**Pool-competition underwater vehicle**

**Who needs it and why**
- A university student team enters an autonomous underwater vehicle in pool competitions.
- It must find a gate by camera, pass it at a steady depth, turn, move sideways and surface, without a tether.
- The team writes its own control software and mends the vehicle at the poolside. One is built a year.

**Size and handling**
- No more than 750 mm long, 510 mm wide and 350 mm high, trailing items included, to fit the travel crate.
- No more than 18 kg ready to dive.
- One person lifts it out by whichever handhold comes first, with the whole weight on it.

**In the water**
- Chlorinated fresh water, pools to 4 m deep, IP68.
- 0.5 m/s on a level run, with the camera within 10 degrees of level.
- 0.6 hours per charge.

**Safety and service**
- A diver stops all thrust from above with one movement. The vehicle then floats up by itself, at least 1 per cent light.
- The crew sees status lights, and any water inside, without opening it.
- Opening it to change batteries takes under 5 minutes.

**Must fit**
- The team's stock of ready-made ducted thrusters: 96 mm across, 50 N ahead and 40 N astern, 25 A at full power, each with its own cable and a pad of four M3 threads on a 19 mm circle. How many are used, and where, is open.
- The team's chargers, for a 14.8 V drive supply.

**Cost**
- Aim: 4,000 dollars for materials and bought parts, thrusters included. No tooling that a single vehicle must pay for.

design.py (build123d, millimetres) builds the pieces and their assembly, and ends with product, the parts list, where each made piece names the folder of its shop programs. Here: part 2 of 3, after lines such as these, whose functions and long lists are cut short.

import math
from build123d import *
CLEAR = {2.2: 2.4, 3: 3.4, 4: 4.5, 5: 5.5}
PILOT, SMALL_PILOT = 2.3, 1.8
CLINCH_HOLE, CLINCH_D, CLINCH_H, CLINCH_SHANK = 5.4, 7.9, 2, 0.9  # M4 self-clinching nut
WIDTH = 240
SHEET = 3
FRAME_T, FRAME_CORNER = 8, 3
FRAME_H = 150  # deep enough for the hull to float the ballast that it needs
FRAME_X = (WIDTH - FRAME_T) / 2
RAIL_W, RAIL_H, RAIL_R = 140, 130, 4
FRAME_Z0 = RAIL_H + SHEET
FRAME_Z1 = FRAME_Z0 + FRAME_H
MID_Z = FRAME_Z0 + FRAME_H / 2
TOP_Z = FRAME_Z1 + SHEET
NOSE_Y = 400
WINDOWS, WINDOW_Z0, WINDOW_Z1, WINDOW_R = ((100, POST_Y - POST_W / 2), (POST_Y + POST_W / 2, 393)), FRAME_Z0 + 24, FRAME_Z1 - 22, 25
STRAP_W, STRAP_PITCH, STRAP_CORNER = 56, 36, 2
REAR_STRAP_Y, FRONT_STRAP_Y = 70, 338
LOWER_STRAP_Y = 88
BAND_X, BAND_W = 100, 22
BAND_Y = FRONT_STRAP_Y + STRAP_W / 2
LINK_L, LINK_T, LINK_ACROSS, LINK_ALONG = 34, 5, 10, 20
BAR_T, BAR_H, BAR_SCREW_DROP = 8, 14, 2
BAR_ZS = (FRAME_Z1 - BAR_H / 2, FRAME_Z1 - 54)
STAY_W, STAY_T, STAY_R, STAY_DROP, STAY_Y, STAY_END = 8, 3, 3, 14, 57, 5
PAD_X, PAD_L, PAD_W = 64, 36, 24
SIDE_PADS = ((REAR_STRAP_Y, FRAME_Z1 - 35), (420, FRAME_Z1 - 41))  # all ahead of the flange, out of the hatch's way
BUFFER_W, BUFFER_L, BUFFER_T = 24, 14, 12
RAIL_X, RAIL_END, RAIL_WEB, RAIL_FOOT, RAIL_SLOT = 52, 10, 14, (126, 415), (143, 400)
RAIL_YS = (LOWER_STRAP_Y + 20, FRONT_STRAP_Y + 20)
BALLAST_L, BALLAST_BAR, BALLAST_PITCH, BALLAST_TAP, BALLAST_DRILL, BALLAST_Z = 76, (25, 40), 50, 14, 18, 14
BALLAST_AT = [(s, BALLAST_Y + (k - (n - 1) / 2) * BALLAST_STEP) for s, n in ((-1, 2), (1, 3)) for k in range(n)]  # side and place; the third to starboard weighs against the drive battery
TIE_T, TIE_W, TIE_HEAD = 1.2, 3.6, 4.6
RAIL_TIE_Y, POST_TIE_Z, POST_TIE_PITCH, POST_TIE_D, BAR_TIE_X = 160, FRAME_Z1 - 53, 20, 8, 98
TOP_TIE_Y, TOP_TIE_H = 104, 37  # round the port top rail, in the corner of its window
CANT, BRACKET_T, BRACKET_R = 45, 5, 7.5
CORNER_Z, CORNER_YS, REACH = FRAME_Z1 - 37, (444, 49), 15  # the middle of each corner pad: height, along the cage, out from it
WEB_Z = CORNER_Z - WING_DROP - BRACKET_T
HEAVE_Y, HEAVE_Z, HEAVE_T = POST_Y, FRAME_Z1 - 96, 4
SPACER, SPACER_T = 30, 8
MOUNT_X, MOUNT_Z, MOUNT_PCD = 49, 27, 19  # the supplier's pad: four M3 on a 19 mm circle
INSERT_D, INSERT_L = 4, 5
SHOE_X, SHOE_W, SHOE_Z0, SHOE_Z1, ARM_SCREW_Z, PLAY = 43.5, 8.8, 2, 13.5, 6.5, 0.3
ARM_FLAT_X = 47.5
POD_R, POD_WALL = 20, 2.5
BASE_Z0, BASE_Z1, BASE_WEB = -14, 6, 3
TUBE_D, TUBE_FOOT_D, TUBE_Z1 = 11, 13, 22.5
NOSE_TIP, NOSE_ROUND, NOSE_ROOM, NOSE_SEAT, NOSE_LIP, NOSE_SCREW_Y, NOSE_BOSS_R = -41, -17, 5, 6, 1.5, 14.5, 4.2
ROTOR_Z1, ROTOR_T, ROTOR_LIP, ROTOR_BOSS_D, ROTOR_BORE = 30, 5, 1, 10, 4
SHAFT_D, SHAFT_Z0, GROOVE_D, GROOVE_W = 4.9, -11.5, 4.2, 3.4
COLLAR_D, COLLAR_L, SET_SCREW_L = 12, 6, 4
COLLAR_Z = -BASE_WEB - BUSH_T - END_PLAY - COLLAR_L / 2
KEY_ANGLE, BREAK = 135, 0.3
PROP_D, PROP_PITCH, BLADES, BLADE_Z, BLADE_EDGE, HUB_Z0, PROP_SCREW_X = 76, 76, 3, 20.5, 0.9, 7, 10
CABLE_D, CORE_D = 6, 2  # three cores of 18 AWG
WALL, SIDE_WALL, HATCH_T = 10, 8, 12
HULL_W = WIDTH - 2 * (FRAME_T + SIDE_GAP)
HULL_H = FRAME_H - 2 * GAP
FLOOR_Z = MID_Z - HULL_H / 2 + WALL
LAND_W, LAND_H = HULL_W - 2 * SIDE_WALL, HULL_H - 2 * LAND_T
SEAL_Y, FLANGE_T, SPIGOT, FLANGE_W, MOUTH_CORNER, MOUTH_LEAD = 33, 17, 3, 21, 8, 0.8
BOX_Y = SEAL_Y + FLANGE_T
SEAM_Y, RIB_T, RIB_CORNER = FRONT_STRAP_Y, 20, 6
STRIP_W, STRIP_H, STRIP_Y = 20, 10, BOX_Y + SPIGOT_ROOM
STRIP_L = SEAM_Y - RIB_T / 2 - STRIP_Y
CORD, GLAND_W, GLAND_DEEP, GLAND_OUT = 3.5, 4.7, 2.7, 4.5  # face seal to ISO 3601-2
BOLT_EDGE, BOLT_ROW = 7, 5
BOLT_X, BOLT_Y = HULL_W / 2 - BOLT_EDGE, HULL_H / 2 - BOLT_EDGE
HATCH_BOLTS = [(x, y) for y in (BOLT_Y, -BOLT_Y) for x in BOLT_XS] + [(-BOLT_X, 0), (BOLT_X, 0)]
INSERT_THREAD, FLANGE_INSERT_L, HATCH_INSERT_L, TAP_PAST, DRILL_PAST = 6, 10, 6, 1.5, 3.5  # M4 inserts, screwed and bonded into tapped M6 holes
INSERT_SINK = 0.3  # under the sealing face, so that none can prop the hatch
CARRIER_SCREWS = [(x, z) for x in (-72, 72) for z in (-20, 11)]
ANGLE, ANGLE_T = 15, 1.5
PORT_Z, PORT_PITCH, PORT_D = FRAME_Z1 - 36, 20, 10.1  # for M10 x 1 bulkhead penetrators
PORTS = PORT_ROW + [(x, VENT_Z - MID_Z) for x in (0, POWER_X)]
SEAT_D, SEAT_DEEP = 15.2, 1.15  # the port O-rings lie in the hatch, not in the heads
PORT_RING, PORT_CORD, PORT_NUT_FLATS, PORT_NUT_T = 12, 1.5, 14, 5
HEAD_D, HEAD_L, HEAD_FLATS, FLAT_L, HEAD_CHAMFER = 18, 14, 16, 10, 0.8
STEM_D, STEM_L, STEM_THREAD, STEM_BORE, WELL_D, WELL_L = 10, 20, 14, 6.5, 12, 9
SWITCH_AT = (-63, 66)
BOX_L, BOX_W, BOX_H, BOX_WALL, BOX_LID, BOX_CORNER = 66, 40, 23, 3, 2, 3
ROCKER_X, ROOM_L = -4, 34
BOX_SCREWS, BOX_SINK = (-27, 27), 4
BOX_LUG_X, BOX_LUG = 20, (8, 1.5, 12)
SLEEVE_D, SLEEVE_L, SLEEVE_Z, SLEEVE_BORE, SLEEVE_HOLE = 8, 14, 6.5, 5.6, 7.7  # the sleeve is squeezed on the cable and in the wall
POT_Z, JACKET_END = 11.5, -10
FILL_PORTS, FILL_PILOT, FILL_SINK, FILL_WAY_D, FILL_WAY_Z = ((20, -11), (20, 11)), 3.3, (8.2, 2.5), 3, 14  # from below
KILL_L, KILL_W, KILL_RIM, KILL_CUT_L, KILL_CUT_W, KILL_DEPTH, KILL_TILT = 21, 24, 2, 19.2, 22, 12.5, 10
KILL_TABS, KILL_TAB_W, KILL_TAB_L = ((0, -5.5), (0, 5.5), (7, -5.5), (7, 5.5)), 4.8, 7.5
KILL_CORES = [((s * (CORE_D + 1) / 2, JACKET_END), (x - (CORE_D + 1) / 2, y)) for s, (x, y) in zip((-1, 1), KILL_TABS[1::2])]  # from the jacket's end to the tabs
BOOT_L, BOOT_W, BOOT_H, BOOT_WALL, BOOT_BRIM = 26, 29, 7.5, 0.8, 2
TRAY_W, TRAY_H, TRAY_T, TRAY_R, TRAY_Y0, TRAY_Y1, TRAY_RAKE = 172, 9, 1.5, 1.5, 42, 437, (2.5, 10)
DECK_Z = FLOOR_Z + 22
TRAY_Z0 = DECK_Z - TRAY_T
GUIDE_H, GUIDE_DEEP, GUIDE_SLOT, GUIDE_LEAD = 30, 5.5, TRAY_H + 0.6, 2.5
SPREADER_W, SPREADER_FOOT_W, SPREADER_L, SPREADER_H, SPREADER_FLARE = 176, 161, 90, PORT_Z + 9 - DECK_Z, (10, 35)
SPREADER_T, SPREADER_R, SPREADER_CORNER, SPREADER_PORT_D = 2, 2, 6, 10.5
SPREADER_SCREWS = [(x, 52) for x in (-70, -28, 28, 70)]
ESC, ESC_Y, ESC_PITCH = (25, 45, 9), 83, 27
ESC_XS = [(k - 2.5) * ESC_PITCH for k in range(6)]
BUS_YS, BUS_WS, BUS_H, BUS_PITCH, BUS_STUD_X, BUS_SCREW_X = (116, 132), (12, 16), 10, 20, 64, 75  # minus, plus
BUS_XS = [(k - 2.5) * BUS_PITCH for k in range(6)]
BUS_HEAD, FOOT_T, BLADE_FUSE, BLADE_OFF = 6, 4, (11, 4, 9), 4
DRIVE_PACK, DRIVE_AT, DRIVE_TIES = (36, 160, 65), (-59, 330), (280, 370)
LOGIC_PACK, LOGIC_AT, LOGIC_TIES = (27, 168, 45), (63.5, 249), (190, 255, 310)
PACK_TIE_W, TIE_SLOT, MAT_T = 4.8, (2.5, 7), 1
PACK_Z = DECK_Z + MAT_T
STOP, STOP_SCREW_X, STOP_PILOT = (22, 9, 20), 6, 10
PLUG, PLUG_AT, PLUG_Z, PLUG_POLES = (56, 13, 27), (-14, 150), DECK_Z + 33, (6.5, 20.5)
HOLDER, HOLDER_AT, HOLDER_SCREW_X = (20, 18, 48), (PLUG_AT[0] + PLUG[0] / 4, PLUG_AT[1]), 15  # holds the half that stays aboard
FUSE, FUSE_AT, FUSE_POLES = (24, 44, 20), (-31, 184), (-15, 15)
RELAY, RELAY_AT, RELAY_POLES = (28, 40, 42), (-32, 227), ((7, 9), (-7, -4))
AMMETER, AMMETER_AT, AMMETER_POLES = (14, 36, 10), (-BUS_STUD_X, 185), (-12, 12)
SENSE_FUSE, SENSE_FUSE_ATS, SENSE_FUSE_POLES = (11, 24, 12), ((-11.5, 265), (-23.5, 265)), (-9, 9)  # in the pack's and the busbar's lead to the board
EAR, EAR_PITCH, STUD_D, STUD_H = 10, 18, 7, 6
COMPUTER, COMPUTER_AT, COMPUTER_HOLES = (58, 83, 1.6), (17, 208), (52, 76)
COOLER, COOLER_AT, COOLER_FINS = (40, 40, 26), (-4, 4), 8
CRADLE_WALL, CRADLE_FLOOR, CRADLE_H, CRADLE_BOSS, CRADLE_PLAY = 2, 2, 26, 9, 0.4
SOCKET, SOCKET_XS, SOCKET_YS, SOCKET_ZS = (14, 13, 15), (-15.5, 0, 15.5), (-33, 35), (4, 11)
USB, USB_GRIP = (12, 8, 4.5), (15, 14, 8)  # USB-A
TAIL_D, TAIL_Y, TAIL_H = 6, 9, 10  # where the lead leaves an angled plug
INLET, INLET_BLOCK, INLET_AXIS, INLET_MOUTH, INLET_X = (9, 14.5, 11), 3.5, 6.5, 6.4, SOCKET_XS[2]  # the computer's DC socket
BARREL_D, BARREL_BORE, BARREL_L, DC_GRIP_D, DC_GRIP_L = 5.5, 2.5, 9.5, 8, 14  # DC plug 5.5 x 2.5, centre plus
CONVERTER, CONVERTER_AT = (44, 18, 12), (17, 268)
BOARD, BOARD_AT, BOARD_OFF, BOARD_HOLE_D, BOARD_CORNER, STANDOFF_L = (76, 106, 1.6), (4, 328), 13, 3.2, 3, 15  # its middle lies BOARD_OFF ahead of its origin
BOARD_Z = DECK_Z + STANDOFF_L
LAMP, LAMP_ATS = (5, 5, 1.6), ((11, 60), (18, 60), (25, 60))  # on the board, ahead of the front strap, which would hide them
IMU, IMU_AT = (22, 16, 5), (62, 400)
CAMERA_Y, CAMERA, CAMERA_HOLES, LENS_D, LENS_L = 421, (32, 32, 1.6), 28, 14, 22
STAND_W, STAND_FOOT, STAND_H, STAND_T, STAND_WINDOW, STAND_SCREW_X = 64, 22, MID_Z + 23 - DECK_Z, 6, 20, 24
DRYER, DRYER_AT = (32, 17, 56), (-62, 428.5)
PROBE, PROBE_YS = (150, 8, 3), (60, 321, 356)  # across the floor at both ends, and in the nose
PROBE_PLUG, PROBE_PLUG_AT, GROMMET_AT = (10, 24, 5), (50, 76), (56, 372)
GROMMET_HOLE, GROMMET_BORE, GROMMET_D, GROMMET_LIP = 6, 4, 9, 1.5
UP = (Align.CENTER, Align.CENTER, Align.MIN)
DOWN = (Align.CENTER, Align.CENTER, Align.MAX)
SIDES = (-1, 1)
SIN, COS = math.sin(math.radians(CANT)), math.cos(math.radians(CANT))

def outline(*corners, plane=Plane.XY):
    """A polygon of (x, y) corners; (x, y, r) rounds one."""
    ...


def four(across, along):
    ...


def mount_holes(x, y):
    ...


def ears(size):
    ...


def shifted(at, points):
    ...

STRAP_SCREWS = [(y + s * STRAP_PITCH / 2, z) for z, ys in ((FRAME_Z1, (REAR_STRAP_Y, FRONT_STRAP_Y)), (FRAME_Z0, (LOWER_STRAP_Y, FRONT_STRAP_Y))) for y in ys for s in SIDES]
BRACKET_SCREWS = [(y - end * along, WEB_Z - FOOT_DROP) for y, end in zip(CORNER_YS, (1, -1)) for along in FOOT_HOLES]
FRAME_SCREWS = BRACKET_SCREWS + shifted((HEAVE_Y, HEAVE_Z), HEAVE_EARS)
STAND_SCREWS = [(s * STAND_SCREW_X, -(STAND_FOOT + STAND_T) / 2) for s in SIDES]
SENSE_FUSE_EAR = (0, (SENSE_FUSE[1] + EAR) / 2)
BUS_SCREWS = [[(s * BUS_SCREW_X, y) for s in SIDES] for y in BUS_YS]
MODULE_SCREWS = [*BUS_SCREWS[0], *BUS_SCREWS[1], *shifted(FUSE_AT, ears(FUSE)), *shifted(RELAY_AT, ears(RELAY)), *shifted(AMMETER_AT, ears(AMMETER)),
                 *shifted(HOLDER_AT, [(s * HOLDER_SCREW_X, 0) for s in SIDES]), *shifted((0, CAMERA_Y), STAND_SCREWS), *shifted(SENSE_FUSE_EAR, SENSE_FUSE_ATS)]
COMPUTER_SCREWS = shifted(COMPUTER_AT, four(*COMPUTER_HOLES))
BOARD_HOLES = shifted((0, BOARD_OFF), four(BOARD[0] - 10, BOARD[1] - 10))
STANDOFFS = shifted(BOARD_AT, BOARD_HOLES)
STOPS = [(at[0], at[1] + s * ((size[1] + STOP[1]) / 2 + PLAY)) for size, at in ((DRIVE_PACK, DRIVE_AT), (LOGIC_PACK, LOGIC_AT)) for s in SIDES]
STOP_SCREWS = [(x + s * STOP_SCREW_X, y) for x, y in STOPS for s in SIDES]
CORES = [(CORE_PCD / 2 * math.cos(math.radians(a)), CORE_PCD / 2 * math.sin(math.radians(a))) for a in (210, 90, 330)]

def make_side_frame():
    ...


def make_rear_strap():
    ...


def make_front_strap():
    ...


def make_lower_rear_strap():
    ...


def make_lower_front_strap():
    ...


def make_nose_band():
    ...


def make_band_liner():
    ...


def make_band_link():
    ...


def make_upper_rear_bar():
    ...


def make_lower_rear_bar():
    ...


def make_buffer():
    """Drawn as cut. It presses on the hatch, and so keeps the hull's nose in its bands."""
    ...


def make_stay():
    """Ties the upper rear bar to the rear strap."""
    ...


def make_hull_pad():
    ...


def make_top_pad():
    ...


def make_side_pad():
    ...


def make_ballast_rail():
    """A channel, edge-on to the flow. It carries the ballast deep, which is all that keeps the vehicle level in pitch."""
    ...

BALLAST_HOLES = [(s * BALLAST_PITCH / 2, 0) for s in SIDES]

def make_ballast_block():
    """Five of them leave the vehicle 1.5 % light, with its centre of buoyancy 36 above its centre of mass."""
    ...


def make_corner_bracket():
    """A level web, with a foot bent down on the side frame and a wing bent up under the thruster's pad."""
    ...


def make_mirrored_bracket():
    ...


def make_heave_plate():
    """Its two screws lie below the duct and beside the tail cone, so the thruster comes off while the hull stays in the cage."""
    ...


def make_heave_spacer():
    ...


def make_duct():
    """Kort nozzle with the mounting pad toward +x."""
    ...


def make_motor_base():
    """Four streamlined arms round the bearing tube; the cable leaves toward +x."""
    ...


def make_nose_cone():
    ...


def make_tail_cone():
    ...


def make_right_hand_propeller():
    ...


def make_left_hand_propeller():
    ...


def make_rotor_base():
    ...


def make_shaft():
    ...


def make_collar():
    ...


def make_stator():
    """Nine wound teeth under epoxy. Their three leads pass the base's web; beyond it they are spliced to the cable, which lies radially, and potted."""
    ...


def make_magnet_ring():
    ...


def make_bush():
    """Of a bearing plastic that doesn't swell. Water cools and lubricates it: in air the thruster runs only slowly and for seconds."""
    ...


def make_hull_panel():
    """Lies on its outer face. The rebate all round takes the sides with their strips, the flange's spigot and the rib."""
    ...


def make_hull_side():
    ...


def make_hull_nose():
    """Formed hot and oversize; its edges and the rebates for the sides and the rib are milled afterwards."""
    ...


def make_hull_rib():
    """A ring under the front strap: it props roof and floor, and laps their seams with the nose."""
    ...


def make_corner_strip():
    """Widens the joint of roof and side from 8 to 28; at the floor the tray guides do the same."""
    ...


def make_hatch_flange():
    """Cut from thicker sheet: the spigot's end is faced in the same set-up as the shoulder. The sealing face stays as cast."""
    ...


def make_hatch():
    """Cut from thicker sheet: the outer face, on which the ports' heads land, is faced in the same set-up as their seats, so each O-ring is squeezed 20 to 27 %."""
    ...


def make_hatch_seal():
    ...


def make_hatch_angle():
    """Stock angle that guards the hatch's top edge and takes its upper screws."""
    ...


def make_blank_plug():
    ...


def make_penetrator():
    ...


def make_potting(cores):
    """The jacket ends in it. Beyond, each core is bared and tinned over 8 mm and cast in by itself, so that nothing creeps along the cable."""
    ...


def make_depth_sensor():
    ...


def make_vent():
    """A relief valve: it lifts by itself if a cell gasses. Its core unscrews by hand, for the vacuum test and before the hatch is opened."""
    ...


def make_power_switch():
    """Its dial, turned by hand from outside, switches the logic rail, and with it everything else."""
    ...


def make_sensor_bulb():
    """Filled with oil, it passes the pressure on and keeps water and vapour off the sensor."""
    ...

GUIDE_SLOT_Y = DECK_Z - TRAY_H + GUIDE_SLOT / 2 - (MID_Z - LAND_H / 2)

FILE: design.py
def make_tray_guide():
    """Lies with x along the hull and z toward the tray, from the flange to the rib. Its slot's lead-in starts lower than the tray can drop in the mouth."""
    with BuildPart() as guide:
        Box(STRIP_L, GUIDE_H, STRIP_W, align=(Align.CENTER, Align.MIN, Align.MIN))
        with BuildSketch(Plane.XY.offset(STRIP_W)), Locations((0, GUIDE_SLOT_Y)):
            Rectangle(STRIP_L, GUIDE_SLOT)
            with Locations(*[(s * STRIP_L / 2, 0) for s in SIDES]):
                RegularPolygon(GUIDE_SLOT / 2 + GUIDE_LEAD, 4)
        extrude(amount=-GUIDE_DEEP, mode=Mode.SUBTRACT)
    return guide.part


# ---------------------------------------------------------------- kill switch

def switch_room(play=0):
    with BuildSketch(Plane.XY.offset(BOX_LID)) as sketch, Locations((ROCKER_X, 0)):
        RectangleRounded(ROOM_L - 2 * play, BOX_W - 2 * BOX_WALL - 2 * play, BOX_CORNER)
    return sketch.sketch


def make_switch_box():
    """Epoxy fills it up to the switch's base, and silicone oil above that, so that depth can't press the boot onto the rocker.
    The epoxy goes in by a tube, the oil with the box upside down: in at one port, while the air leaves at the other."""
    room = switch_room()
    with BuildPart() as box:
        with BuildSketch():
            RectangleRounded(BOX_L, BOX_W, BOX_CORNER)
        extrude(amount=BOX_H)
        fillet(box.edges().group_by(Axis.Z)[-1], 1.2)
        with Locations((BOX_LUG_X, -BOX_W / 2)):
            Box(*BOX_LUG, align=(Align.CENTER, Align.MAX, Align.MIN))
        extrude(room, amount=BOX_H - 2 * BOX_LID, mode=Mode.SUBTRACT)
        with Locations((ROCKER_X, 0, BOX_H)):
            Box(KILL_CUT_L + PLAY, KILL_CUT_W + PLAY, BOX_LID, align=DOWN, mode=Mode.SUBTRACT)
        with Locations(*[(x, 0, BOX_H) for x in BOX_SCREWS]):
            CounterBoreHole(CLEAR[3] / 2, 6.2 / 2, BOX_SINK)
        with Locations(Location((ROCKER_X, -BOX_W / 2, SLEEVE_Z), (90, 0, 0))):
            Hole(SLEEVE_HOLE / 2, BOX_WALL)
        with Locations(*[Pos(x, y) * Rot(180, 0, 0) for x, y in FILL_PORTS]):
            CounterBoreHole(FILL_PILOT / 2, FILL_SINK[0] / 2, FILL_SINK[1], FILL_WAY_Z + FILL_WAY_D)
        with Locations(*[Location((x, y, FILL_WAY_Z), (0, 90, 0)) for x, y in FILL_PORTS]):
            Cylinder(FILL_WAY_D / 2, ROOM_L / 2, align=DOWN, mode=Mode.SUBTRACT)
    return box.part


def make_switch_potting():
    """Casts in the jacket's end, the bared cores and the soldered tabs: it seals the cable and takes its pull."""
    room, housing = switch_room(0.02), make_switch_housing()
    with BuildPart() as potting:
        extrude(room, amount=POT_Z - BOX_LID)
        with Locations((ROCKER_X, 0, BOX_H)):
            add(housing, mode=Mode.SUBTRACT)
        for d, start, end in ((CABLE_D, (0, -BOX_W / 2), (0, JACKET_END)), *[(CORE_D, *core) for core in KILL_CORES]):
            way = Vector(end) - Vector(start)
            with Locations(Plane(Vector(start) + (ROCKER_X, 0, SLEEVE_Z), z_dir=way)):
                Cylinder(d / 2, way.length, align=UP, mode=Mode.SUBTRACT)
    return potting.part


def make_switch_housing():
    with BuildPart() as housing:
        Box(KILL_L, KILL_W, KILL_RIM, align=UP)
        fillet(housing.edges().filter_by(Axis.Z), 1)
        Box(KILL_CUT_L - 0.3, KILL_CUT_W - 0.3, KILL_DEPTH, align=DOWN)
        with BuildSketch(Plane.XZ):  # snap wedges
            end = KILL_CUT_L / 2 - 0.2
            Polygon((end, -BOX_LID + 0.3), (end + 0.75, -BOX_LID - 0.5), (end, -8), align=None)
            mirror(about=Plane.YZ)
        extrude(amount=5, both=True)
        with Locations((0, 0, -4.6)):
            Box(KILL_CUT_L - 2.3, KILL_CUT_W - 1.7, KILL_L, align=UP, mode=Mode.SUBTRACT)
        with Locations(Location((0, 0, KILL_RIM / 2), (90, 0, 0))):
            Cylinder(0.65, KILL_CUT_W - 0.8, mode=Mode.SUBTRACT)
        with Locations(*[(x, y, -KILL_DEPTH) for x, y in KILL_TABS]):
            Box(0.8, KILL_TAB_W, KILL_TAB_L, align=DOWN)
    return housing.part


def make_switch_rocker():
    """Drawn off."""
    r, slope, top = KILL_CUT_L / 2 - 1.3, math.tan(math.radians(KILL_TILT)), KILL_RIM / 2 + 0.3
    with BuildPart() as rocker:
        with BuildSketch(Plane.XZ), Locations(Location((0, KILL_RIM / 2), KILL_TILT)):
            Circle(r)
            Polygon((0, top), (-r, top + r * slope), (-r, -2), (r, -2), (r, top + r * slope), align=None, mode=Mode.INTERSECT)
        extrude(amount=KILL_CUT_W / 2 - 1, both=True)
        with Locations(Location((0, 0, KILL_RIM / 2), (90, 0, 0))):
            Cylinder(0.6, KILL_CUT_W - 0.9)
    return rocker.part


def make_switch_boot():
    with BuildPart() as boot:
        with BuildSketch():
            RectangleRounded(BOOT_L, BOOT_W, 4)
        extrude(amount=BOOT_H)
        fillet(boot.edges().group_by(Axis.Z)[-1], 2.5)
        with BuildSketch():
            RectangleRounded(BOOT_L + 2 * BOOT_BRIM, BOOT_W + 2 * BOOT_BRIM, 5)
        extrude(amount=BOOT_WALL)
        with BuildSketch():
            RectangleRounded(BOOT_L - 2 * BOOT_WALL, BOOT_W - 2 * BOOT_WALL, 4 - BOOT_WALL)
        extrude(amount=BOOT_H - BOOT_WALL, mode=Mode.SUBTRACT)
        fillet(boot.edges().filter_by_position(Axis.Z, BOOT_H - BOOT_WALL - 0.01, BOOT_H - BOOT_WALL + 0.01), 2.5 - BOOT_WALL)
    return boot.part


def make_cable_sleeve():
    with BuildPart() as sleeve:
        Cylinder(SLEEVE_D / 2, SLEEVE_L, align=UP)
        Hole(SLEEVE_BORE / 2)
    return sleeve.part


# ---------------------------------------------------------------- tray

def spreader_rim():
    """The corners of the upright's starboard edge: across, and up from the deck."""
    return [(SPREADER_FOOT_W / 2, SPREADER_FLARE[0]), (SPREADER_W / 2, SPREADER_FLARE[1]), (SPREADER_W / 2, SPREADER_H, SPREADER_CORNER)]


SPREADER_UPRIGHT_HOLES = [(d, [(x, MID_Z + z - DECK_Z) for x, z in points]) for d, points in ((SPREADER_PORT_D, PORTS), (CLEAR[4], CARRIER_SCREWS))]
SPREADER_FOOT_HOLES = shifted((0, -SEAL_Y), SPREADER_SCREWS + BUS_SCREWS[0])


def make_heat_spreader():
    """Joins tray and hatch by screws of its own. It carries the speed controllers, and leads their heat through the port nuts and penetrators to the water."""
    rim = spreader_rim()
    with BuildPart() as spreader:
        extrude(outline((0, rim[0][1]), (0, 0, SPREADER_R + SPREADER_T), (SPREADER_L, 0), (SPREADER_L, SPREADER_T), (SPREADER_T, SPREADER_T, SPREADER_R), (SPREADER_T, rim[0][1]), plane=Plane.YZ), amount=SPREADER_FOOT_W / 2, both=True)
        extrude(outline(*rim, *[(-x, *rest) for x, *rest in rim[::-1]], plane=Plane.XZ), amount=SPREADER_T, dir=(0, 1, 0))
        for d, points in SPREADER_UPRIGHT_HOLES:
            with Locations(Plane.XZ), Locations(*points):
                Hole(d / 2, SPREADER_T)
        with Locations(*SPREADER_FOOT_HOLES):
            Hole(CLEAR[3] / 2)
    return spreader.part


def tray_openings():
    with BuildSketch() as sketch:
        with Locations(*SPREADER_SCREWS, *MODULE_SCREWS, *COMPUTER_SCREWS, *STANDOFFS, *STOP_SCREWS):
            Circle(CLEAR[3] / 2)
        with Locations(GROMMET_AT):
            Circle(GROMMET_HOLE / 2)
        for size, at, ties in ((DRIVE_PACK, DRIVE_AT, DRIVE_TIES), (LOGIC_PACK, LOGIC_AT, LOGIC_TIES)):
            with Locations(*[(at[0] + s * (size[0] + TIE_SLOT[0]) / 2, y) for s in SIDES for y in ties]):
                RectangleRounded(*TIE_SLOT, 0.6)
    return sketch.sketch


def make_tray():
    """Its deck is z = 0. The folded edges stiffen it and are its skids: they reach below every screw, nut and tie."""
    half = [(TRAY_W / 2 - TRAY_T, -TRAY_T, TRAY_R), (TRAY_W / 2 - TRAY_T, -TRAY_H), (TRAY_W / 2, -TRAY_H), (TRAY_W / 2, 0, TRAY_R + TRAY_T)]
    openings = tray_openings()
    with BuildPart() as tray:
        extrude(outline(*half, *[(-x, *rest) for x, *rest in half[::-1]], plane=Plane.XZ.offset(-TRAY_Y0)), amount=TRAY_Y1 - TRAY_Y0, dir=(0, 1, 0))
        extrude(outline((TRAY_Y1, -TRAY_H), (TRAY_Y1, TRAY_RAKE[0] - TRAY_H), (TRAY_Y1 - TRAY_RAKE[1], -TRAY_H), plane=Plane.YZ), amount=TRAY_W, both=True, mode=Mode.SUBTRACT)
        extrude(openings, amount=TRAY_T, dir=(0, 0, -1), mode=Mode.SUBTRACT)
    return tray.part


def pack_mat(pack):
    """Lies under the whole of a battery: keeps its soft case off the metal, and grips it."""
    with BuildPart() as mat:
        with BuildSketch():
            RectangleRounded(*pack[:2], STRAP_CORNER)
        extrude(amount=MAT_T)
    return mat.part


def make_drive_mat():
    return pack_mat(DRIVE_PACK)


def make_logic_mat():
    return pack_mat(LOGIC_PACK)


def make_pack_stop():
    """One stands at each end of each battery, so that the ties need only be snug."""
    with BuildPart() as stop:
        Box(*STOP, align=UP)
        chamfer(stop.edges().group_by(Axis.Z)[-1], 1.5)
        with Locations(*[(s * STOP_SCREW_X, 0) for s in SIDES]):
            Cylinder(PILOT / 2, STOP_PILOT, align=UP, mode=Mode.SUBTRACT)
    return stop.part


def make_computer_cradle():
    room = [size + 2 * CRADLE_PLAY for size in COMPUTER[:2]]
    with BuildPart() as cradle:
        with BuildSketch():
            RectangleRounded(*[size + 2 * CRADLE_WALL for size in room], 2 + CRADLE_WALL)
        extrude(amount=CRADLE_H)
        with BuildSketch(Plane.XY.offset(CRADLE_FLOOR)):
            RectangleRounded(*room, 2)
        extrude(amount=CRADLE_H, mode=Mode.SUBTRACT)
        with Locations((0, -room[1] / 2, CRADLE_BOSS), (0, room[1] / 2, CRADLE_BOSS + SOCKET[2] / 2)):
            Box(room[0] - 8, 3 * CRADLE_WALL, CRADLE_H, align=UP, mode=Mode.SUBTRACT)  # open before both rows of sockets
        with Locations((INLET_X, room[1] / 2, CRADLE_BOSS)):
            Box(DC_GRIP_D + 2 * CRADLE_WALL, 3 * CRADLE_WALL, CRADLE_H, align=UP, mode=Mode.SUBTRACT)  # and lower, for the DC plug
        with Locations(*four(*COMPUTER_HOLES)):
            Cylinder(4.2, CRADLE_BOSS, align=UP)
            Hole(CLEAR[3] / 2)
    return cradle.part


def make_plug_holder():
    with BuildPart() as holder:
        with BuildSketch():
            RectangleRounded(2 * HOLDER_SCREW_X + EAR, HOLDER[1], FRAME_CORNER)
            with Locations(*[(s * HOLDER_SCREW_X, 0) for s in SIDES]):
                Circle(CLEAR[3] / 2, mode=Mode.SUBTRACT)
        extrude(amount=FOOT_T)
        Box(*HOLDER, align=UP)
        with Locations((0, 0, PLUG_Z - DECK_Z)):
            Box(HOLDER[0], PLUG[1] + 2 * PLAY, HOLDER[2], align=UP, mode=Mode.SUBTRACT)
    return holder.part


def make_camera_stand():
    """The camera's board lies on the face y = 0."""
    height = MID_Z - DECK_Z
    with BuildPart() as stand:
        extrude(outline((-STAND_W / 2, 0), (STAND_W / 2, 0), (STAND_W / 2, STAND_H, 8), (-STAND_W / 2, STAND_H, 8), plane=Plane.XZ), amount=STAND_T)
        Box(STAND_W, STAND_FOOT, FOOT_T, align=(Align.CENTER, Align.MAX, Align.MIN))
        for s in SIDES:
            extrude(outline((0, 0), (0, height), (-STAND_T, height), (-STAND_FOOT, FOOT_T), (-STAND_FOOT, 0), plane=Plane.YZ.offset(s * STAND_W / 2)), amount=-s * SHEET)
        with BuildSketch(Plane.XZ), Locations((0, height)):
            RectangleRounded(STAND_WINDOW, STAND_WINDOW, 2)
            with Locations(*four(CAMERA_HOLES, CAMERA_HOLES)):
                Circle(SMALL_PILOT / 2)
        extrude(amount=STAND_T, mode=Mode.SUBTRACT)
        with Locations(*STAND_SCREWS):
            Hole(CLEAR[3] / 2)
    return stand.part


def make_control_board():
    with BuildPart() as board:
        with BuildSketch():
            with Locations((0, BOARD_OFF)):
                RectangleRounded(*BOARD[:2], BOARD_CORNER)
            with Locations(*BOARD_HOLES):
                Circle(BOARD_HOLE_D / 2, mode=Mode.SUBTRACT)
        extrude(amount=BOARD[2])
    return board.part


# ---------------------------------------------------------------- bought units

def make_module(size, edge):
    """A wrapped or potted unit that stands on z = 0."""
    with BuildPart() as module:
        Box(*size, align=UP)
        fillet(module.edges().filter_by(Axis.Y), edge)
    return module.part


def make_switchgear(size, studs):
    """A fuse holder, contactor or current sensor: a case with a two-hole foot, and studs on top."""
    with BuildPart() as unit:
        Box(*size, align=UP)
        fillet(unit.edges().filter_by(Axis.Z), 2)
        with BuildSketch():
            with Locations((-size[0] / 2, 0)):
                RectangleRounded(2 * EAR, EAR_PITCH + 7, 3)
            with Locations(*ears(size)):
                Circle(CLEAR[3] / 2, mode=Mode.SUBTRACT)
        extrude(amount=FOOT_T)
        with Locations(*[(x, y, size[2]) for x, y in studs]):
            Cylinder(STUD_D / 2, STUD_H, align=UP)
    return unit.part


def make_busbar(width, fused=False):
    with BuildPart() as bar:
        with BuildSketch():
            RectangleRounded(2 * BUS_SCREW_X + 8, width, 3)
            with Locations(*[(s * BUS_SCREW_X, 0) for s in SIDES]):
                Circle(CLEAR[3] / 2, mode=Mode.SUBTRACT)
        extrude(amount=FOOT_T)
        Box(2 * (BUS_STUD_X + STUD_D), width, BUS_H, align=UP)
        with Locations(*[(s * BUS_STUD_X, 0, BUS_H) for s in SIDES], *[(x, -BLADE_OFF * fused, BUS_H) for x in BUS_XS]):
            Cylinder(STUD_D / 2, BUS_HEAD, align=UP)
        if fused:
            with Locations(*[(x, BLADE_OFF, BUS_H) for x in BUS_XS]):
                Box(*BLADE_FUSE, align=UP)
    return bar.part


def make_sense_fuse():
    """An in-line holder with its mini blade fuse, which pulls out upward between the two moulded-in leads."""
    with BuildPart() as holder:
        Box(*SENSE_FUSE, align=UP)
        fillet(holder.edges().filter_by(Axis.Z), 2)
        with BuildSketch(), Locations(SENSE_FUSE_EAR):
            Circle(EAR / 2)
            Rectangle(EAR, EAR, align=(Align.CENTER, Align.MAX))
            Circle(CLEAR[3] / 2, mode=Mode.SUBTRACT)
        extrude(amount=FOOT_T)
        with Locations((0, 0, SENSE_FUSE[2])):
            Box(*BLADE_FUSE, rotation=(0, 0, 90), align=UP)
    return holder.part


def make_main_plug():
    """Both halves, mated."""
    with BuildPart() as plug:
        Box(*PLUG, align=UP)
        chamfer(plug.edges().filter_by(Axis.X).group_by(Axis.Z)[-1], 2.5)
    return plug.part


def make_computer():
    with BuildPart() as computer:
        with BuildSketch():
            RectangleRounded(*COMPUTER[:2], 3)
            with Locations(*four(*COMPUTER_HOLES)):
                Circle(BOARD_HOLE_D / 2, mode=Mode.SUBTRACT)
        extrude(amount=COMPUTER[2])
    return computer.part


def make_computer_socket():
    """Two USB-A ports, open toward -y."""
    with BuildPart() as socket:
        Box(*SOCKET, align=UP)
        with Locations(*[(0, -SOCKET[1] / 2, z) for z in SOCKET_ZS]):
            Box(*USB, align=(Align.CENTER, Align.MIN, Align.CENTER), mode=Mode.SUBTRACT)
    return socket.part


def make_usb_plug():
    """Angled: its blade points to +y, and its lead leaves upward."""
    with BuildPart() as plug:
        Box(*USB_GRIP, align=(Align.CENTER, Align.MAX, Align.CENTER))
        fillet(plug.edges().filter_by(Axis.Y), 1.5)
        Box(*USB, align=(Align.CENTER, Align.MIN, Align.CENTER))
        with Locations((0, -TAIL_Y)):
            Cylinder(TAIL_D / 2, TAIL_H, align=UP)
    return plug.part


def make_computer_inlet():
    """The DC socket that feeds the computer. Its mouth, in the plane y = 0, is open toward -y."""
    axis = Plane((0, 0, INLET_AXIS), z_dir=(0, 1, 0))
    with BuildPart() as inlet:
        Box(INLET[0], INLET_BLOCK, INLET[2], align=(Align.CENTER, Align.MIN, Align.MIN))
        Box(*INLET[:2], INLET_AXIS, align=(Align.CENTER, Align.MIN, Align.MIN))
        with Locations(axis):
            Cylinder(INLET[0] / 2 - 0.5, INLET[1], align=UP)
            Cylinder(INLET_MOUTH / 2, BARREL_L, align=UP, mode=Mode.SUBTRACT)
        with Locations(axis.offset(BARREL_L)):
            Cylinder(BARREL_BORE / 2, BARREL_L - 1, align=DOWN)
    return inlet.part


def make_dc_plug():
    """Angled: its barrel points to +y, and its two cores leave upward."""
    with BuildPart() as plug:
        with Locations(Plane((0, 0, 0), z_dir=(0, 1, 0))):
            Cylinder(DC_GRIP_D / 2, DC_GRIP_L, align=DOWN)
            Cylinder(BARREL_D / 2, BARREL_L, align=UP)
            Cylinder(BARREL_BORE / 2, BARREL_L, align=UP, mode=Mode.SUBTRACT)
        with Locations((0, -TAIL_Y)):
            Cylinder(TAIL_D / 2, TAIL_H, align=UP)
    return plug.part


def make_cooler():
    with BuildPart() as cooler:
        Box(*COOLER, align=UP)
        with Locations((0, 0, 3)), GridLocations(COOLER[0] / COOLER_FINS, 0, COOLER_FINS - 1, 1):
            Box(3, COOLER[1], COOLER[2] - 13, align=UP, mode=Mode.SUBTRACT)
        with BuildSketch(Plane.XY.offset(COOLER[2])):
            Circle(COOLER[0] / 2 - 2)
            Circle(9, mode=Mode.SUBTRACT)
            with PolarLocations(13, 7):
                Rectangle(13, 3, rotation=30, mode=Mode.SUBTRACT)
        extrude(amount=-8, mode=Mode.SUBTRACT)
    return cooler.part


def make_camera():
    with BuildPart() as camera:
        Box(*CAMERA, align=UP)
        with Locations(*four(CAMERA_HOLES, CAMERA_HOLES)):
            Hole(CLEAR[2.2] / 2)
        Box(LENS_D + 2, LENS_D + 2, 8, align=UP)
        Cylinder(LENS_D / 2, LENS_L, align=UP)
        Box(10, 6, 5, align=DOWN)
    return camera.part


def make_tie(width, height, band=TIE_W):
    """A cable tie drawn round a square bundle, in the plane y = 0, with its head toward +x."""
    with BuildPart() as tie:
        with BuildSketch(Plane.XZ):
            RectangleRounded(width + 2 * TIE_T, height + 2 * TIE_T, TIE_T)
            Rectangle(width, height, mode=Mode.SUBTRACT)
        extrude(amount=band / 2, both=True)
        with Locations((width / 2, 0, height / 4)):
            Box(TIE_HEAD, band + 2.6, 6.4, align=(Align.MIN, Align.CENTER, Align.CENTER))
    return tie.part


def make_bundle_tie():
    r = 1.5 * CABLE_D + 0.3
    with BuildPart() as tie:
        Cylinder(r + TIE_T, TIE_W)
        with Locations((r, 0)):
            Box(TIE_HEAD, 6.4, TIE_W + 2.6, align=(Align.MIN, Align.CENTER, Align.CENTER))
        Hole(r)
    return tie.part


def make_grommet():
    with BuildPart() as grommet:
        with Locations((0, 0, GROMMET_LIP / 2), (0, 0, -TRAY_T - GROMMET_LIP / 2)):
            Cylinder(GROMMET_D / 2, GROMMET_LIP)
        fillet(grommet.edges(), 0.4 * GROMMET_LIP)
        Cylinder(GROMMET_HOLE / 2, TRAY_T, align=DOWN)
        Hole(GROMMET_BORE / 2)
    return grommet.part


# ---------------------------------------------------------------- standard parts

def screw(d, length, head, key, top):
    """head: its section from the shank outward; key: the socket across flats; top: where the socket opens."""
    with BuildPart() as part:
        revolve(outline((0, -length), (0.38 * d, -length), (d / 2, 0.12 * d - length), *head, (0, top), plane=Plane.XZ), Axis.Z)
        with BuildSketch(Plane.XY.offset(top)):
            RegularPolygon(key / 2, 6, major_radius=False)
        extrude(amount=-0.35 * d, mode=Mode.SUBTRACT)
    return part.part


def make_cap_screw(d, length):
    """ISO 4762"""
    across, key = {3: (5.5, 2.5), 4: (7, 3), 5: (8.5, 4)}[d]
    return screw(d, length, [(d / 2, 0), (across / 2, 0), (across / 2, 0.9 * d), (across / 2 - 0.1 * d, d)], key, d)


def make_button_screw(d, length):
    """ISO 7380"""
    r, high, key = 0.95 * d, 0.55 * d, {3: 2, 4: 2.5}[d]
    return screw(d, length, [(d / 2, 0), (r, 0), (r, 0.15 * high), (0.8 * r, 0.65 * high), (0.45 * r, high)], key, high)


def make_set_screw():
    """ISO 4026"""
    return screw(3, SET_SCREW_L, [(1.5, 0)], 1.5, 0)


def make_tapping_screw(d, length, countersunk=False):
    r, top = (d, 0) if countersunk else (0.95 * d, 0.83 * d)
    head = [(d / 2, -d / 2), (r, 0)] if countersunk else [(d / 2, 0), (r, 0), (r, 0.58 * top), (0.65 * r, top)]
    with BuildPart() as part:
        revolve(outline((0, -length), (0.1 * d, -length), (d / 2, 0.8 * d - length), *head, (0, top), plane=Plane.XZ), Axis.Z)
        with Locations((0, 0, top)):
            Box(d, 0.2 * d, 0.8 * d, mode=Mode.SUBTRACT)
            Box(0.2 * d, d, 0.8 * d, mode=Mode.SUBTRACT)
    return part.part


def make_nut(d, flats, high):
    with BuildPart() as nut:
        with BuildSketch():
            RegularPolygon(flats / 2, 6, major_radius=False)
        extrude(amount=high)
        Hole(d / 2)
    return nut.part


def make_ring(bore, outside, high, align=UP):
    """A washer or a threaded insert."""
    with BuildPart() as ring:
        Cylinder(outside / 2, high, align=align)
        Hole(bore / 2)
    return ring.part


def make_clinch_nut():
    with BuildPart() as nut:
        Cylinder(CLINCH_D / 2, CLINCH_H, align=UP)
        Cylinder(CLINCH_HOLE / 2, CLINCH_SHANK, align=DOWN)
        Hole(4 / 2)
    return nut.part


def make_port_ring():
    with BuildPart() as ring:
        Torus((PORT_RING + PORT_CORD) / 2, PORT_CORD / 2)
    return ring.part


# ---------------------------------------------------------------- places

def place(at, z=(0, 0, 1), x=None):
    return Plane(at, x_dir=x or ((0, 1, 0) if z[0] else (1, 0, 0)), z_dir=z).location


def thruster(pad, toward_pad, tail, cable):
    """The places of the duct, and of the motor, which is turned so that its cable leaves the given way."""
    mouth = Vector(pad) - Vector(toward_pad) * MOUNT_X - Vector(tail) * MOUNT_Z
    return place(mouth, tail, toward_pad), place(mouth, tail, cable)


def corner_thruster(side, end):
    inboard = (-side * COS, -end * SIN, 0)
    return thruster((side * (WIDTH / 2 + REACH), CORNER_YS[end < 0], CORNER_Z), inboard, (-side * SIN, end * COS, 0), inboard)


def heave_thruster(side):
    return thruster((side * (WIDTH / 2 + HEAVE_T + SPACER_T), HEAVE_Y, HEAVE_Z), (-side, 0, 0), (0, 0, -1), (0, -1, 0))


AXES = [f"{side} {where}" for side in ("port", "starboard") for where in ("bow", "stern", "heave")]
DUCTS, MOTORS = zip(*[t for s in SIDES for t in (corner_thruster(s, 1), corner_thruster(s, -1), heave_thruster(s))])

HEAVE_MOUNTS = [place((s * WIDTH / 2, HEAVE_Y, HEAVE_Z), (s, 0, 0), (0, s, 0)) for s in SIDES]
FLIP, RADIAL = Rot(180, 0, 0), Rot(0, 90, 0)
HATCH = place((0, SEAL_Y, MID_Z), (0, -1, 0))
OUTSIDE = [HATCH * Pos(x, z, HATCH_T) for x, z in PORTS]
THRUSTER_PORTS, SWITCH_PORT, DEPTH_PORT, BLANK_PORT, VENT_PORT, POWER_PORT = (0, 1, 2, 6, 7, 8), 3, 4, 5, 9, 10
SWITCH_BOX = Pos(*SWITCH_AT, TOP_Z)
SWITCH = SWITCH_BOX * Pos(ROCKER_X, 0, BOX_H)
LINKS = [place((s * BAND_X, BAND_Y, MID_Z + up * (FRAME_H / 2 + SHEET)), (0, 0, up)) for up in (1, -1) for s in SIDES]
BLOCKS = [place((s * (RAIL_W / 2 - SHEET), y, BALLAST_Z), (s, 0, 0)) for s, y in BALLAST_AT]
COMPUTER_Z = DECK_Z + CRADLE_BOSS
COMPUTER_TOP = Pos(*COMPUTER_AT, COMPUTER_Z + COMPUTER[2])
COMPUTER_SOCKETS = [COMPUTER_TOP * Pos(x, y) * Rot(0, 0, turn) for y, turn, xs in zip(SOCKET_YS, (0, 180), (SOCKET_XS, SOCKET_XS[:2])) for x in xs]  # each row faces out over its edge
COMPUTER_INLET = COMPUTER_TOP * Pos(INLET_X, COMPUTER[1] / 2) * Rot(0, 0, 180)
DC_PLUG = COMPUTER_INLET * Pos(0, 0, INLET_AXIS)
USB_PLUGS = [at * Pos(0, -SOCKET[1] / 2, SOCKET_ZS[1]) for at in COMPUTER_SOCKETS[3:]]
CAMERA_PLACE = place((0, CAMERA_Y, MID_Z), (0, 1, 0))
LOOP_Z = PORT_Z - 30  # the mean height of the cable loops
BUNDLE = place((4, -108, LOOP_Z + 13), (12, -5, 0), (0, 0, 1))
TIED_W = FRAME_T + CABLE_D + 0.4

if __name__ == "__main__":
    side_frame, nose_band, band_liner, band_link = make_side_frame(), make_nose_band(), make_band_liner(), make_band_link()
    hull_pad, top_pad, side_pad, ballast_block = make_hull_pad(), make_top_pad(), make_side_pad(), make_ballast_block()
    bracket, mirrored_bracket, heave_plate, heave_spacer = make_corner_bracket(), make_mirrored_bracket(), make_heave_plate(), make_heave_spacer()
    duct, motor_base, nose_cone, tail_cone = make_duct(), make_motor_base(), make_nose_cone(), make_tail_cone()
    right_prop, left_prop, rotor_base, shaft, collar = make_right_hand_propeller(), make_left_hand_propeller(), make_rotor_base(), make_shaft(), make_collar()
    stator, magnet_ring, bush = make_stator(), make_magnet_ring(), make_bush()
    hull_panel, hull_side, corner_strip, tray_guide, probe = make_hull_panel(), make_hull_side(), make_corner_strip(), make_tray_guide(), make_module(PROBE, 0.5)
    penetrator, potting, port_ring = make_penetrator(), make_potting(CORES), make_port_ring()
    controller, socket, usb_plug, pack_stop, sense_fuse, lamp = make_module(ESC, 2), make_computer_socket(), make_usb_plug(), make_pack_stop(), make_sense_fuse(), make_module(LAMP, 0.2)
    rail_tie, post_tie = make_tie(TIED_W, WINDOW_Z0 - FRAME_Z0), make_tie(TIED_W, POST_TIE_PITCH - POST_TIE_D + 1)
    drive_tie, logic_tie = (make_tie(size[0], size[2] + PACK_Z - TRAY_Z0, PACK_TIE_W) for size in (DRIVE_PACK, LOGIC_PACK))
    cap = {size: make_cap_screw(*size) for size in ((3, 6), (3, 10), (3, 16), (3, 25), (4, 8), (4, 10), (4, 20), (5, 12), (5, 16))}
    button = {size: make_button_screw(*size) for size in ((3, 6), (3, 8), (3, 10), (3, 12), (3, 16), (4, 10), (4, 12), (4, 16))}
    tapping = {size: make_tapping_screw(*size) for size in ((2.2, 6.5), (2.9, 9.5), (2.9, 13), (3, 12, True))}
    nut3, nut4, clinch_nut, port_nut, standoff = make_nut(3, 5.5, 2.4), make_nut(4, 7, 3.2), make_clinch_nut(), make_nut(STEM_D, PORT_NUT_FLATS, PORT_NUT_T), make_nut(3, 5.5, STANDOFF_L)
    duct_insert, flange_insert, hatch_insert = make_ring(3, INSERT_D, INSERT_L, DOWN), make_ring(4, INSERT_THREAD, FLANGE_INSERT_L, DOWN), make_ring(4, INSERT_THREAD, HATCH_INSERT_L, DOWN)
    washer4, washer5, set_screw = make_ring(4.3, 9, 0.8), make_ring(5.3, 10, 1), make_set_screw()
    pads = [Plane.YZ.offset(MOUNT_X).location * Pos(y, z) for y, z in mount_holes(0, MOUNT_Z)]
    collar_place = Pos(0, 0, COLLAR_Z) * Rot(0, 0, KEY_ANGLE)

    assembly = Compound(children=[
        *[place((s * FRAME_X, 0, 0), (1, 0, 0)) * side_frame for s in SIDES],  # Side frame
        Pos(0, REAR_STRAP_Y, FRAME_Z1) * make_rear_strap(),  # Rear strap-1
        Pos(0, FRONT_STRAP_Y, FRAME_Z1) * make_front_strap(),  # Front strap-1
        Pos(0, LOWER_STRAP_Y, FRAME_Z0 - SHEET) * make_lower_rear_strap(),  # Lower rear strap-1
        Pos(0, FRONT_STRAP_Y, FRAME_Z0 - SHEET) * make_lower_front_strap(),  # Lower front strap-1
        *[place((s * FRAME_X, y, z), (0, 0, 1 if z == FRAME_Z1 else -1)) * Pos(0, 0, SHEET) * button[4, 12] for y, z in STRAP_SCREWS for s in SIDES],  # Strap screw
        *[Pos(s * BAND_X, NOSE_Y, MID_Z) * nose_band for s in SIDES],  # Nose band
        *[Pos(s * BAND_X, NOSE_Y, MID_Z) * band_liner for s in SIDES],  # Band liner
        *[at * band_link for at in LINKS],  # Band link
        *[at * Pos(x, y, LINK_T) * cap[4, 10] for at in LINKS for x, y in four(LINK_ACROSS, LINK_ALONG)],  # Link screw
        *[at * Pos(x, y, -SHEET) * FLIP * clinch_nut for at in LINKS for x, y in four(LINK_ACROSS, LINK_ALONG)],  # Link nut
        *[Pos(s * PAD_X, y, FRAME_Z0) * hull_pad for y in (LOWER_STRAP_Y, FRONT_STRAP_Y) for s in SIDES],  # Hull pad
        *[Pos(s * PAD_X, y, FRAME_Z1) * FLIP * top_pad for y in (REAR_STRAP_Y, FRONT_STRAP_Y) for s in SIDES],  # Top pad
        *[place((s * (WIDTH / 2 - FRAME_T), y, z), (-s, 0, 0)) * side_pad for s in SIDES for y, z in SIDE_PADS],  # Side pad
        place((0, BAR_T, BAR_ZS[0]), (0, -1, 0)) * make_upper_rear_bar(),  # Upper rear bar-1
        place((0, BAR_T, BAR_ZS[1]), (0, -1, 0)) * make_lower_rear_bar(),  # Lower rear bar-1
        *[place((s * FRAME_X, 0, z), (0, -1, 0)) * button[4, 16] for z in BAR_ZS for s in SIDES],  # Bar screw
        Pos(0, BAR_T, FRAME_Z1) * make_stay(),  # Stay-1
        Pos(0, STAY_Y, TOP_Z) * cap[3, 6],  # Stay screw-1
        place((0, 0, BAR_ZS[0] - BAR_SCREW_DROP), (0, -1, 0)) * button[3, 12],  # Stay end screw-1
        Pos(0, BAR_T + BUFFER_L / 2, BAR_ZS[1] - BUFFER_T / 2) * make_buffer(),  # Buffer-1
        make_ballast_rail(),  # Ballast rail-1
        *[Pos(s * RAIL_X, y, FRAME_Z0) * button[4, 10] for s in SIDES for y in RAIL_YS],  # Rail screw
        *[Pos(s * RAIL_X, y, RAIL_H - SHEET) * FLIP * nut4 for s in SIDES for y in RAIL_YS],  # Rail nut
        *[at * ballast_block for at in BLOCKS],  # Ballast block
        *[at * Pos(x, y, SHEET) * washer5 for at in BLOCKS for x, y in BALLAST_HOLES],  # Ballast washer
        *[at * Pos(x, y, SHEET + 1) * cap[5, 16] for at in BLOCKS for x, y in BALLAST_HOLES],  # Ballast screw
        *[place((s * WIDTH / 2, y, WEB_Z), x=(s, 0, 0)) * bracket for s, y in zip(SIDES, CORNER_YS)],  # Corner bracket
        *[place((s * WIDTH / 2, y, WEB_Z), x=(s, 0, 0)) * mirrored_bracket for s, y in zip(SIDES, CORNER_YS[::-1])],  # Mirrored bracket
        *[place((s * (WIDTH / 2 + (BRACKET_T if at in BRACKET_SCREWS else HEAVE_T)), *at), (s, 0, 0)) * cap[5, 12] for s in SIDES for at in FRAME_SCREWS],  # Bracket screw
        *[at * heave_plate for at in HEAVE_MOUNTS],  # Heave plate
        *[at * Pos(0, 0, HEAVE_T) * heave_spacer for at in HEAVE_MOUNTS],  # Heave spacer
        *[DUCTS[k] * at * Pos(0, 0, BRACKET_T) * cap[3, 10] for k in (0, 1, 3, 4) for at in pads],  # Corner screw
        *[DUCTS[k] * at * Pos(0, 0, SPACER_T + HEAVE_T) * cap[3, 16] for k in (2, 5) for at in pads],  # Heave screw

        *[at * duct for at in DUCTS],  # Duct
        *[at * pad * duct_insert for at in DUCTS for pad in pads],  # Duct insert
        *[at * tail_cone for at in DUCTS],  # Tail cone
        *[at * Rot(0, 0, 90 * k) * Pos(ARM_FLAT_X, 0, ARM_SCREW_Z) * RADIAL * tapping[3, 12, True] for at in DUCTS for k in range(4)],  # Arm screw
        *[at * motor_base for at in MOTORS],  # Motor base
        *[at * end * bush for at in MOTORS for end in (Pos(0, 0, -BASE_WEB) * FLIP, Pos(0, 0, TUBE_Z1))],  # Bush
        *[at * stator for at in MOTORS],  # Stator
        *[at * nose_cone for at in MOTORS],  # Nose cone
        *[at * Pos(0, s * NOSE_SCREW_Y, BASE_Z0 - NOSE_SEAT) * FLIP * tapping[2.9, 13] for at in MOTORS for s in SIDES],  # Nose screw
        *[at * rotor_base for at in MOTORS],  # Rotor base
        *[at * shaft for at in MOTORS],  # Shaft
        *[at * magnet_ring for at in MOTORS],  # Magnet ring
        *[at * collar_place * collar for at in MOTORS],  # Collar
        *[at * collar_place * Pos(GROOVE_D / 2 + SET_SCREW_L, 0, 0) * RADIAL * set_screw for at in MOTORS],  # Set screw
        *[at * left_prop for at in MOTORS[:3]],  # Left-hand propeller
        *[at * right_prop for at in MOTORS[3:]],  # Right-hand propeller
        *[at * Pos(s * PROP_SCREW_X, 0, ROTOR_Z1 + POD_WALL) * button[3, 8] for at in MOTORS for s in SIDES],  # Propeller screw

        *[place((0, BOX_Y, MID_Z + s * HULL_H / 2), (0, 0, -s), (-s, 0, 0)) * hull_panel for s in SIDES],  # Hull panel
        *[place((s * (HULL_W - SIDE_WALL) / 2, NOSE_Y, MID_Z), (1, 0, 0)) * hull_side for s in SIDES],  # Hull side
        Pos(0, NOSE_Y, MID_Z) * make_hull_nose(),  # Hull nose-1
        place((0, SEAM_Y, MID_Z), (0, -1, 0)) * make_hull_rib(),  # Hull rib-1
        *[place((s * (LAND_W - STRIP_W) / 2, STRIP_Y + STRIP_L / 2, MID_Z + LAND_H / 2), (0, 0, -1), (0, 1, 0)) * corner_strip for s in SIDES],  # Corner strip
        HATCH * make_hatch_flange(),  # Hatch flange-1
        *[HATCH * Pos(x, z, -INSERT_SINK) * flange_insert for x, z in HATCH_BOLTS],  # Flange insert
        *[place((s * LAND_W / 2, STRIP_Y + STRIP_L / 2, MID_Z - LAND_H / 2), (-s, 0, 0), (0, -s, 0)) * tray_guide for s in SIDES],  # Tray guide
        *[Pos(0, y, FLOOR_Z) * probe for y in PROBE_YS],  # Leak probe
        HATCH * make_hatch(),  # Hatch-1
        *[HATCH * Pos(x, z) * FLIP * hatch_insert for x, z in CARRIER_SCREWS],  # Hatch insert
        *[HATCH * Pos(x, z, -SPREADER_T) * FLIP * cap[4, 8] for x, z in CARRIER_SCREWS],  # Carrier screw
        HATCH * Pos(0, 0, GLAND_DEEP / 2) * make_hatch_seal(),  # Hatch seal-1
        HATCH * Pos(0, HULL_H / 2 + ANGLE_T, HATCH_T + ANGLE_T) * FLIP * make_hatch_angle(),  # Hatch angle-1
        *[HATCH * Pos(x, z, HATCH_T) * washer4 for x, z in HATCH_BOLTS[BOLT_ROW:]],  # Hatch washer
        *[HATCH * Pos(x, z, HATCH_T + (ANGLE_T if z == BOLT_Y else 0.8)) * cap[4, 20] for x, z in HATCH_BOLTS],  # Hatch screw
        *[OUTSIDE[k] * penetrator for k in THRUSTER_PORTS],  # Penetrator
        OUTSIDE[SWITCH_PORT] * penetrator,  # Black penetrator-1
        *[OUTSIDE[k] * potting for k in THRUSTER_PORTS],  # Potting
        OUTSIDE[SWITCH_PORT] * make_potting(CORES[::2]),  # Two-core potting-1
        OUTSIDE[BLANK_PORT] * make_blank_plug(),  # Blank plug-1
        OUTSIDE[VENT_PORT] * make_vent(),  # Vent-1
        OUTSIDE[POWER_PORT] * make_power_switch(),  # Power switch-1
        OUTSIDE[DEPTH_PORT] * make_depth_sensor(),  # Depth sensor-1
        OUTSIDE[DEPTH_PORT] * Pos(0, 0, HEAD_L) * make_sensor_bulb(),  # Sensor bulb-1
        *[at * Pos(0, 0, -SEAT_DEEP / 2) * port_ring for at in OUTSIDE],  # Port seal
        *[at * Pos(0, 0, -HATCH_T - SPREADER_T) * FLIP * Rot(0, 0, 90) * port_nut for at in OUTSIDE],  # Port nut

        SWITCH_BOX * make_switch_box(),  # Switch box-1
        SWITCH * make_switch_housing(),  # Switch housing-1
        SWITCH * make_switch_rocker(),  # Switch rocker-1
        SWITCH * make_switch_boot(),  # Switch boot-1
        SWITCH_BOX * make_switch_potting(),  # Switch potting-1
        *[SWITCH_BOX * Pos(x, y, FILL_SINK[1]) * FLIP * button[4, 10] for x, y in FILL_PORTS],  # Fill screw
        SWITCH_BOX * Pos(ROCKER_X, BOX_WALL - BOX_W / 2, SLEEVE_Z) * Rot(90, 0, 0) * make_cable_sleeve(),  # Cable sleeve-1
        *[SWITCH_BOX * Pos(x, 0, BOX_H - BOX_SINK) * cap[3, 25] for x in BOX_SCREWS],  # Box screw
        *[Pos(SWITCH_AT[0] + x, SWITCH_AT[1], FRAME_Z1) * FLIP * nut3 for x in BOX_SCREWS],  # Box nut

        Pos(0, SEAL_Y, DECK_Z) * make_heat_spreader(),  # Heat spreader-1
        Pos(0, 0, DECK_Z) * make_tray(),  # Tray-1
        *[Pos(x, y, DECK_Z + SPREADER_T) * button[3, 10] for x, y in SPREADER_SCREWS],  # Spreader screw
        *[Pos(x, y, TRAY_Z0) * FLIP * nut3 for x, y in SPREADER_SCREWS],  # Spreader nut
        *[Pos(x, ESC_Y, DECK_Z + SPREADER_T) * controller for x in ESC_XS],  # Speed controller
        Pos(0, BUS_YS[0], DECK_Z + SPREADER_T) * make_busbar(BUS_WS[0]),  # Minus busbar-1
        Pos(0, BUS_YS[1], DECK_Z) * make_busbar(BUS_WS[1], fused=True),  # Plus busbar-1
        Pos(*HOLDER_AT, DECK_Z) * make_plug_holder(),  # Plug holder-1
        Pos(*PLUG_AT, PLUG_Z) * make_main_plug(),  # Main plug-1
        Pos(*FUSE_AT, DECK_Z) * make_switchgear(FUSE, [(0, y) for y in FUSE_POLES]),  # Main fuse-1
        Pos(*RELAY_AT, DECK_Z) * make_switchgear(RELAY, RELAY_POLES),  # Contactor-1
        Pos(*AMMETER_AT, DECK_Z) * make_switchgear(AMMETER, [(0, y) for y in AMMETER_POLES]),  # Current sensor-1
        *[Pos(*at, DECK_Z) * sense_fuse for at in SENSE_FUSE_ATS],  # Sense fuse
        Pos(0, CAMERA_Y, DECK_Z) * make_camera_stand(),  # Camera stand-1
        *[Pos(*at, DECK_Z + FOOT_T + SPREADER_T * (at in BUS_SCREWS[0])) * button[3, 12] for at in MODULE_SCREWS],  # Module screw
        *[Pos(x, y, TRAY_Z0) * FLIP * nut3 for x, y in MODULE_SCREWS + COMPUTER_SCREWS],  # Module nut
        CAMERA_PLACE * make_camera(),  # Camera-1
        *[CAMERA_PLACE * Pos(x, y, CAMERA[2]) * tapping[2.2, 6.5] for x, y in four(CAMERA_HOLES, CAMERA_HOLES)],  # Camera screw
        Pos(*COMPUTER_AT, DECK_Z) * make_computer_cradle(),  # Computer cradle-1
        Pos(*COMPUTER_AT, COMPUTER_Z) * make_computer(),  # Computer-1
        COMPUTER_TOP * Pos(*COOLER_AT) * make_cooler(),  # Computer cooler-1
        *[at * socket for at in COMPUTER_SOCKETS],  # Computer socket
        *[at * usb_plug for at in USB_PLUGS],  # USB plug
        COMPUTER_INLET * make_computer_inlet(),  # Computer inlet-1
        DC_PLUG * make_dc_plug(),  # DC plug-1
        *[Pos(x, y, COMPUTER_Z + COMPUTER[2]) * button[3, 16] for x, y in COMPUTER_SCREWS],  # Computer screw
        Pos(*CONVERTER_AT, DECK_Z) * make_module(CONVERTER, 1.5),  # Converter-1
        *[Pos(x, y, DECK_Z) * standoff for x, y in STANDOFFS],  # Standoff
        *[Pos(x, y, TRAY_Z0) * FLIP * button[3, 10] for x, y in STANDOFFS],  # Standoff screw
        Pos(*BOARD_AT, BOARD_Z) * make_control_board(),  # Control board-1
        *[Pos(x, y, BOARD_Z + BOARD[2]) * button[3, 6] for x, y in STANDOFFS],  # Board screw
        *[Pos(x, y, BOARD_Z + BOARD[2]) * lamp for x, y in shifted(BOARD_AT, LAMP_ATS)],  # Status lamp
        Pos(*IMU_AT, DECK_Z) * make_module(IMU, 0.5),  # Inertial sensor-1
        Pos(*DRYER_AT, DECK_Z) * make_module(DRYER, 7),  # Desiccant-1
        Pos(*PROBE_PLUG_AT, TRAY_Z0) * FLIP * make_module(PROBE_PLUG, 1),  # Probe plug-1
        Pos(*GROMMET_AT, DECK_Z) * make_grommet(),  # Grommet-1
        *[Pos(x, y, DECK_Z) * pack_stop for x, y in STOPS],  # Pack stop
        *[Pos(x, y, TRAY_Z0) * FLIP * tapping[2.9, 9.5] for x, y in STOP_SCREWS],  # Pack stop screw
        Pos(*DRIVE_AT, DECK_Z) * make_drive_mat(),  # Drive mat-1
        Pos(*LOGIC_AT, DECK_Z) * make_logic_mat(),  # Logic mat-1
        Pos(*DRIVE_AT, PACK_Z) * make_module(DRIVE_PACK, 3),  # Drive battery-1
        Pos(*LOGIC_AT, PACK_Z) * make_module(LOGIC_PACK, 3),  # Logic battery-1
        *[Pos(DRIVE_AT[0], y, (TRAY_Z0 + PACK_Z + DRIVE_PACK[2]) / 2) * drive_tie for y in DRIVE_TIES],  # Drive battery tie
        *[Pos(LOGIC_AT[0], y, (TRAY_Z0 + PACK_Z + LOGIC_PACK[2]) / 2) * Rot(0, 0, 180) * logic_tie for y in LOGIC_TIES],  # Logic battery tie
        *[place((s * (WIDTH / 2 - FRAME_T + TIED_W / 2), RAIL_TIE_Y, (FRAME_Z0 + WINDOW_Z0) / 2), x=(s, 0, 0)) * rail_tie for s in SIDES],  # Rail tie
        *[place((s * (WIDTH / 2 - FRAME_T + TIED_W / 2), HEAVE_Y, POST_TIE_Z), x=(s, 0, 0)) * post_tie for s in SIDES],  # Post tie
        place((BAR_TIE_X, BAR_T / 2, BAR_ZS[0]), x=(0, -1, 0)) * make_tie(BAR_T, BAR_H),  # Bar tie-1
        place((-FRAME_X, TOP_TIE_Y, FRAME_Z1 - TOP_TIE_H / 2), (1, 0, 0), (0, 0, 1)) * make_tie(TOP_TIE_H, FRAME_T),  # Top tie-1
        BUNDLE * make_bundle_tie(),  # Bundle tie-1
    ])

    def copies(piece, *numbers):
        return [f"{piece}-{n}" for n in numbers]

    def first(piece, count, skip=0):
        return copies(piece, *range(skip + 1, skip + count + 1))

    def put(names, way=None, travel=30):
        step = {"put": [names] if isinstance(names, str) else names}
        return step if way is None else {**step, "from": [round(v, 4) for v in way], "travel": travel}

    def made(folder, material, finish, **more):
        return {"folder": folder, "material": material, "finish": finish, **more}

    def bought(name, finish="stainless steel", material="stainless steel 316", grams=None, **more):
        return {"bought": name, "finish": finish, "material": material, **({"grams": grams} if grams else {}), **more}
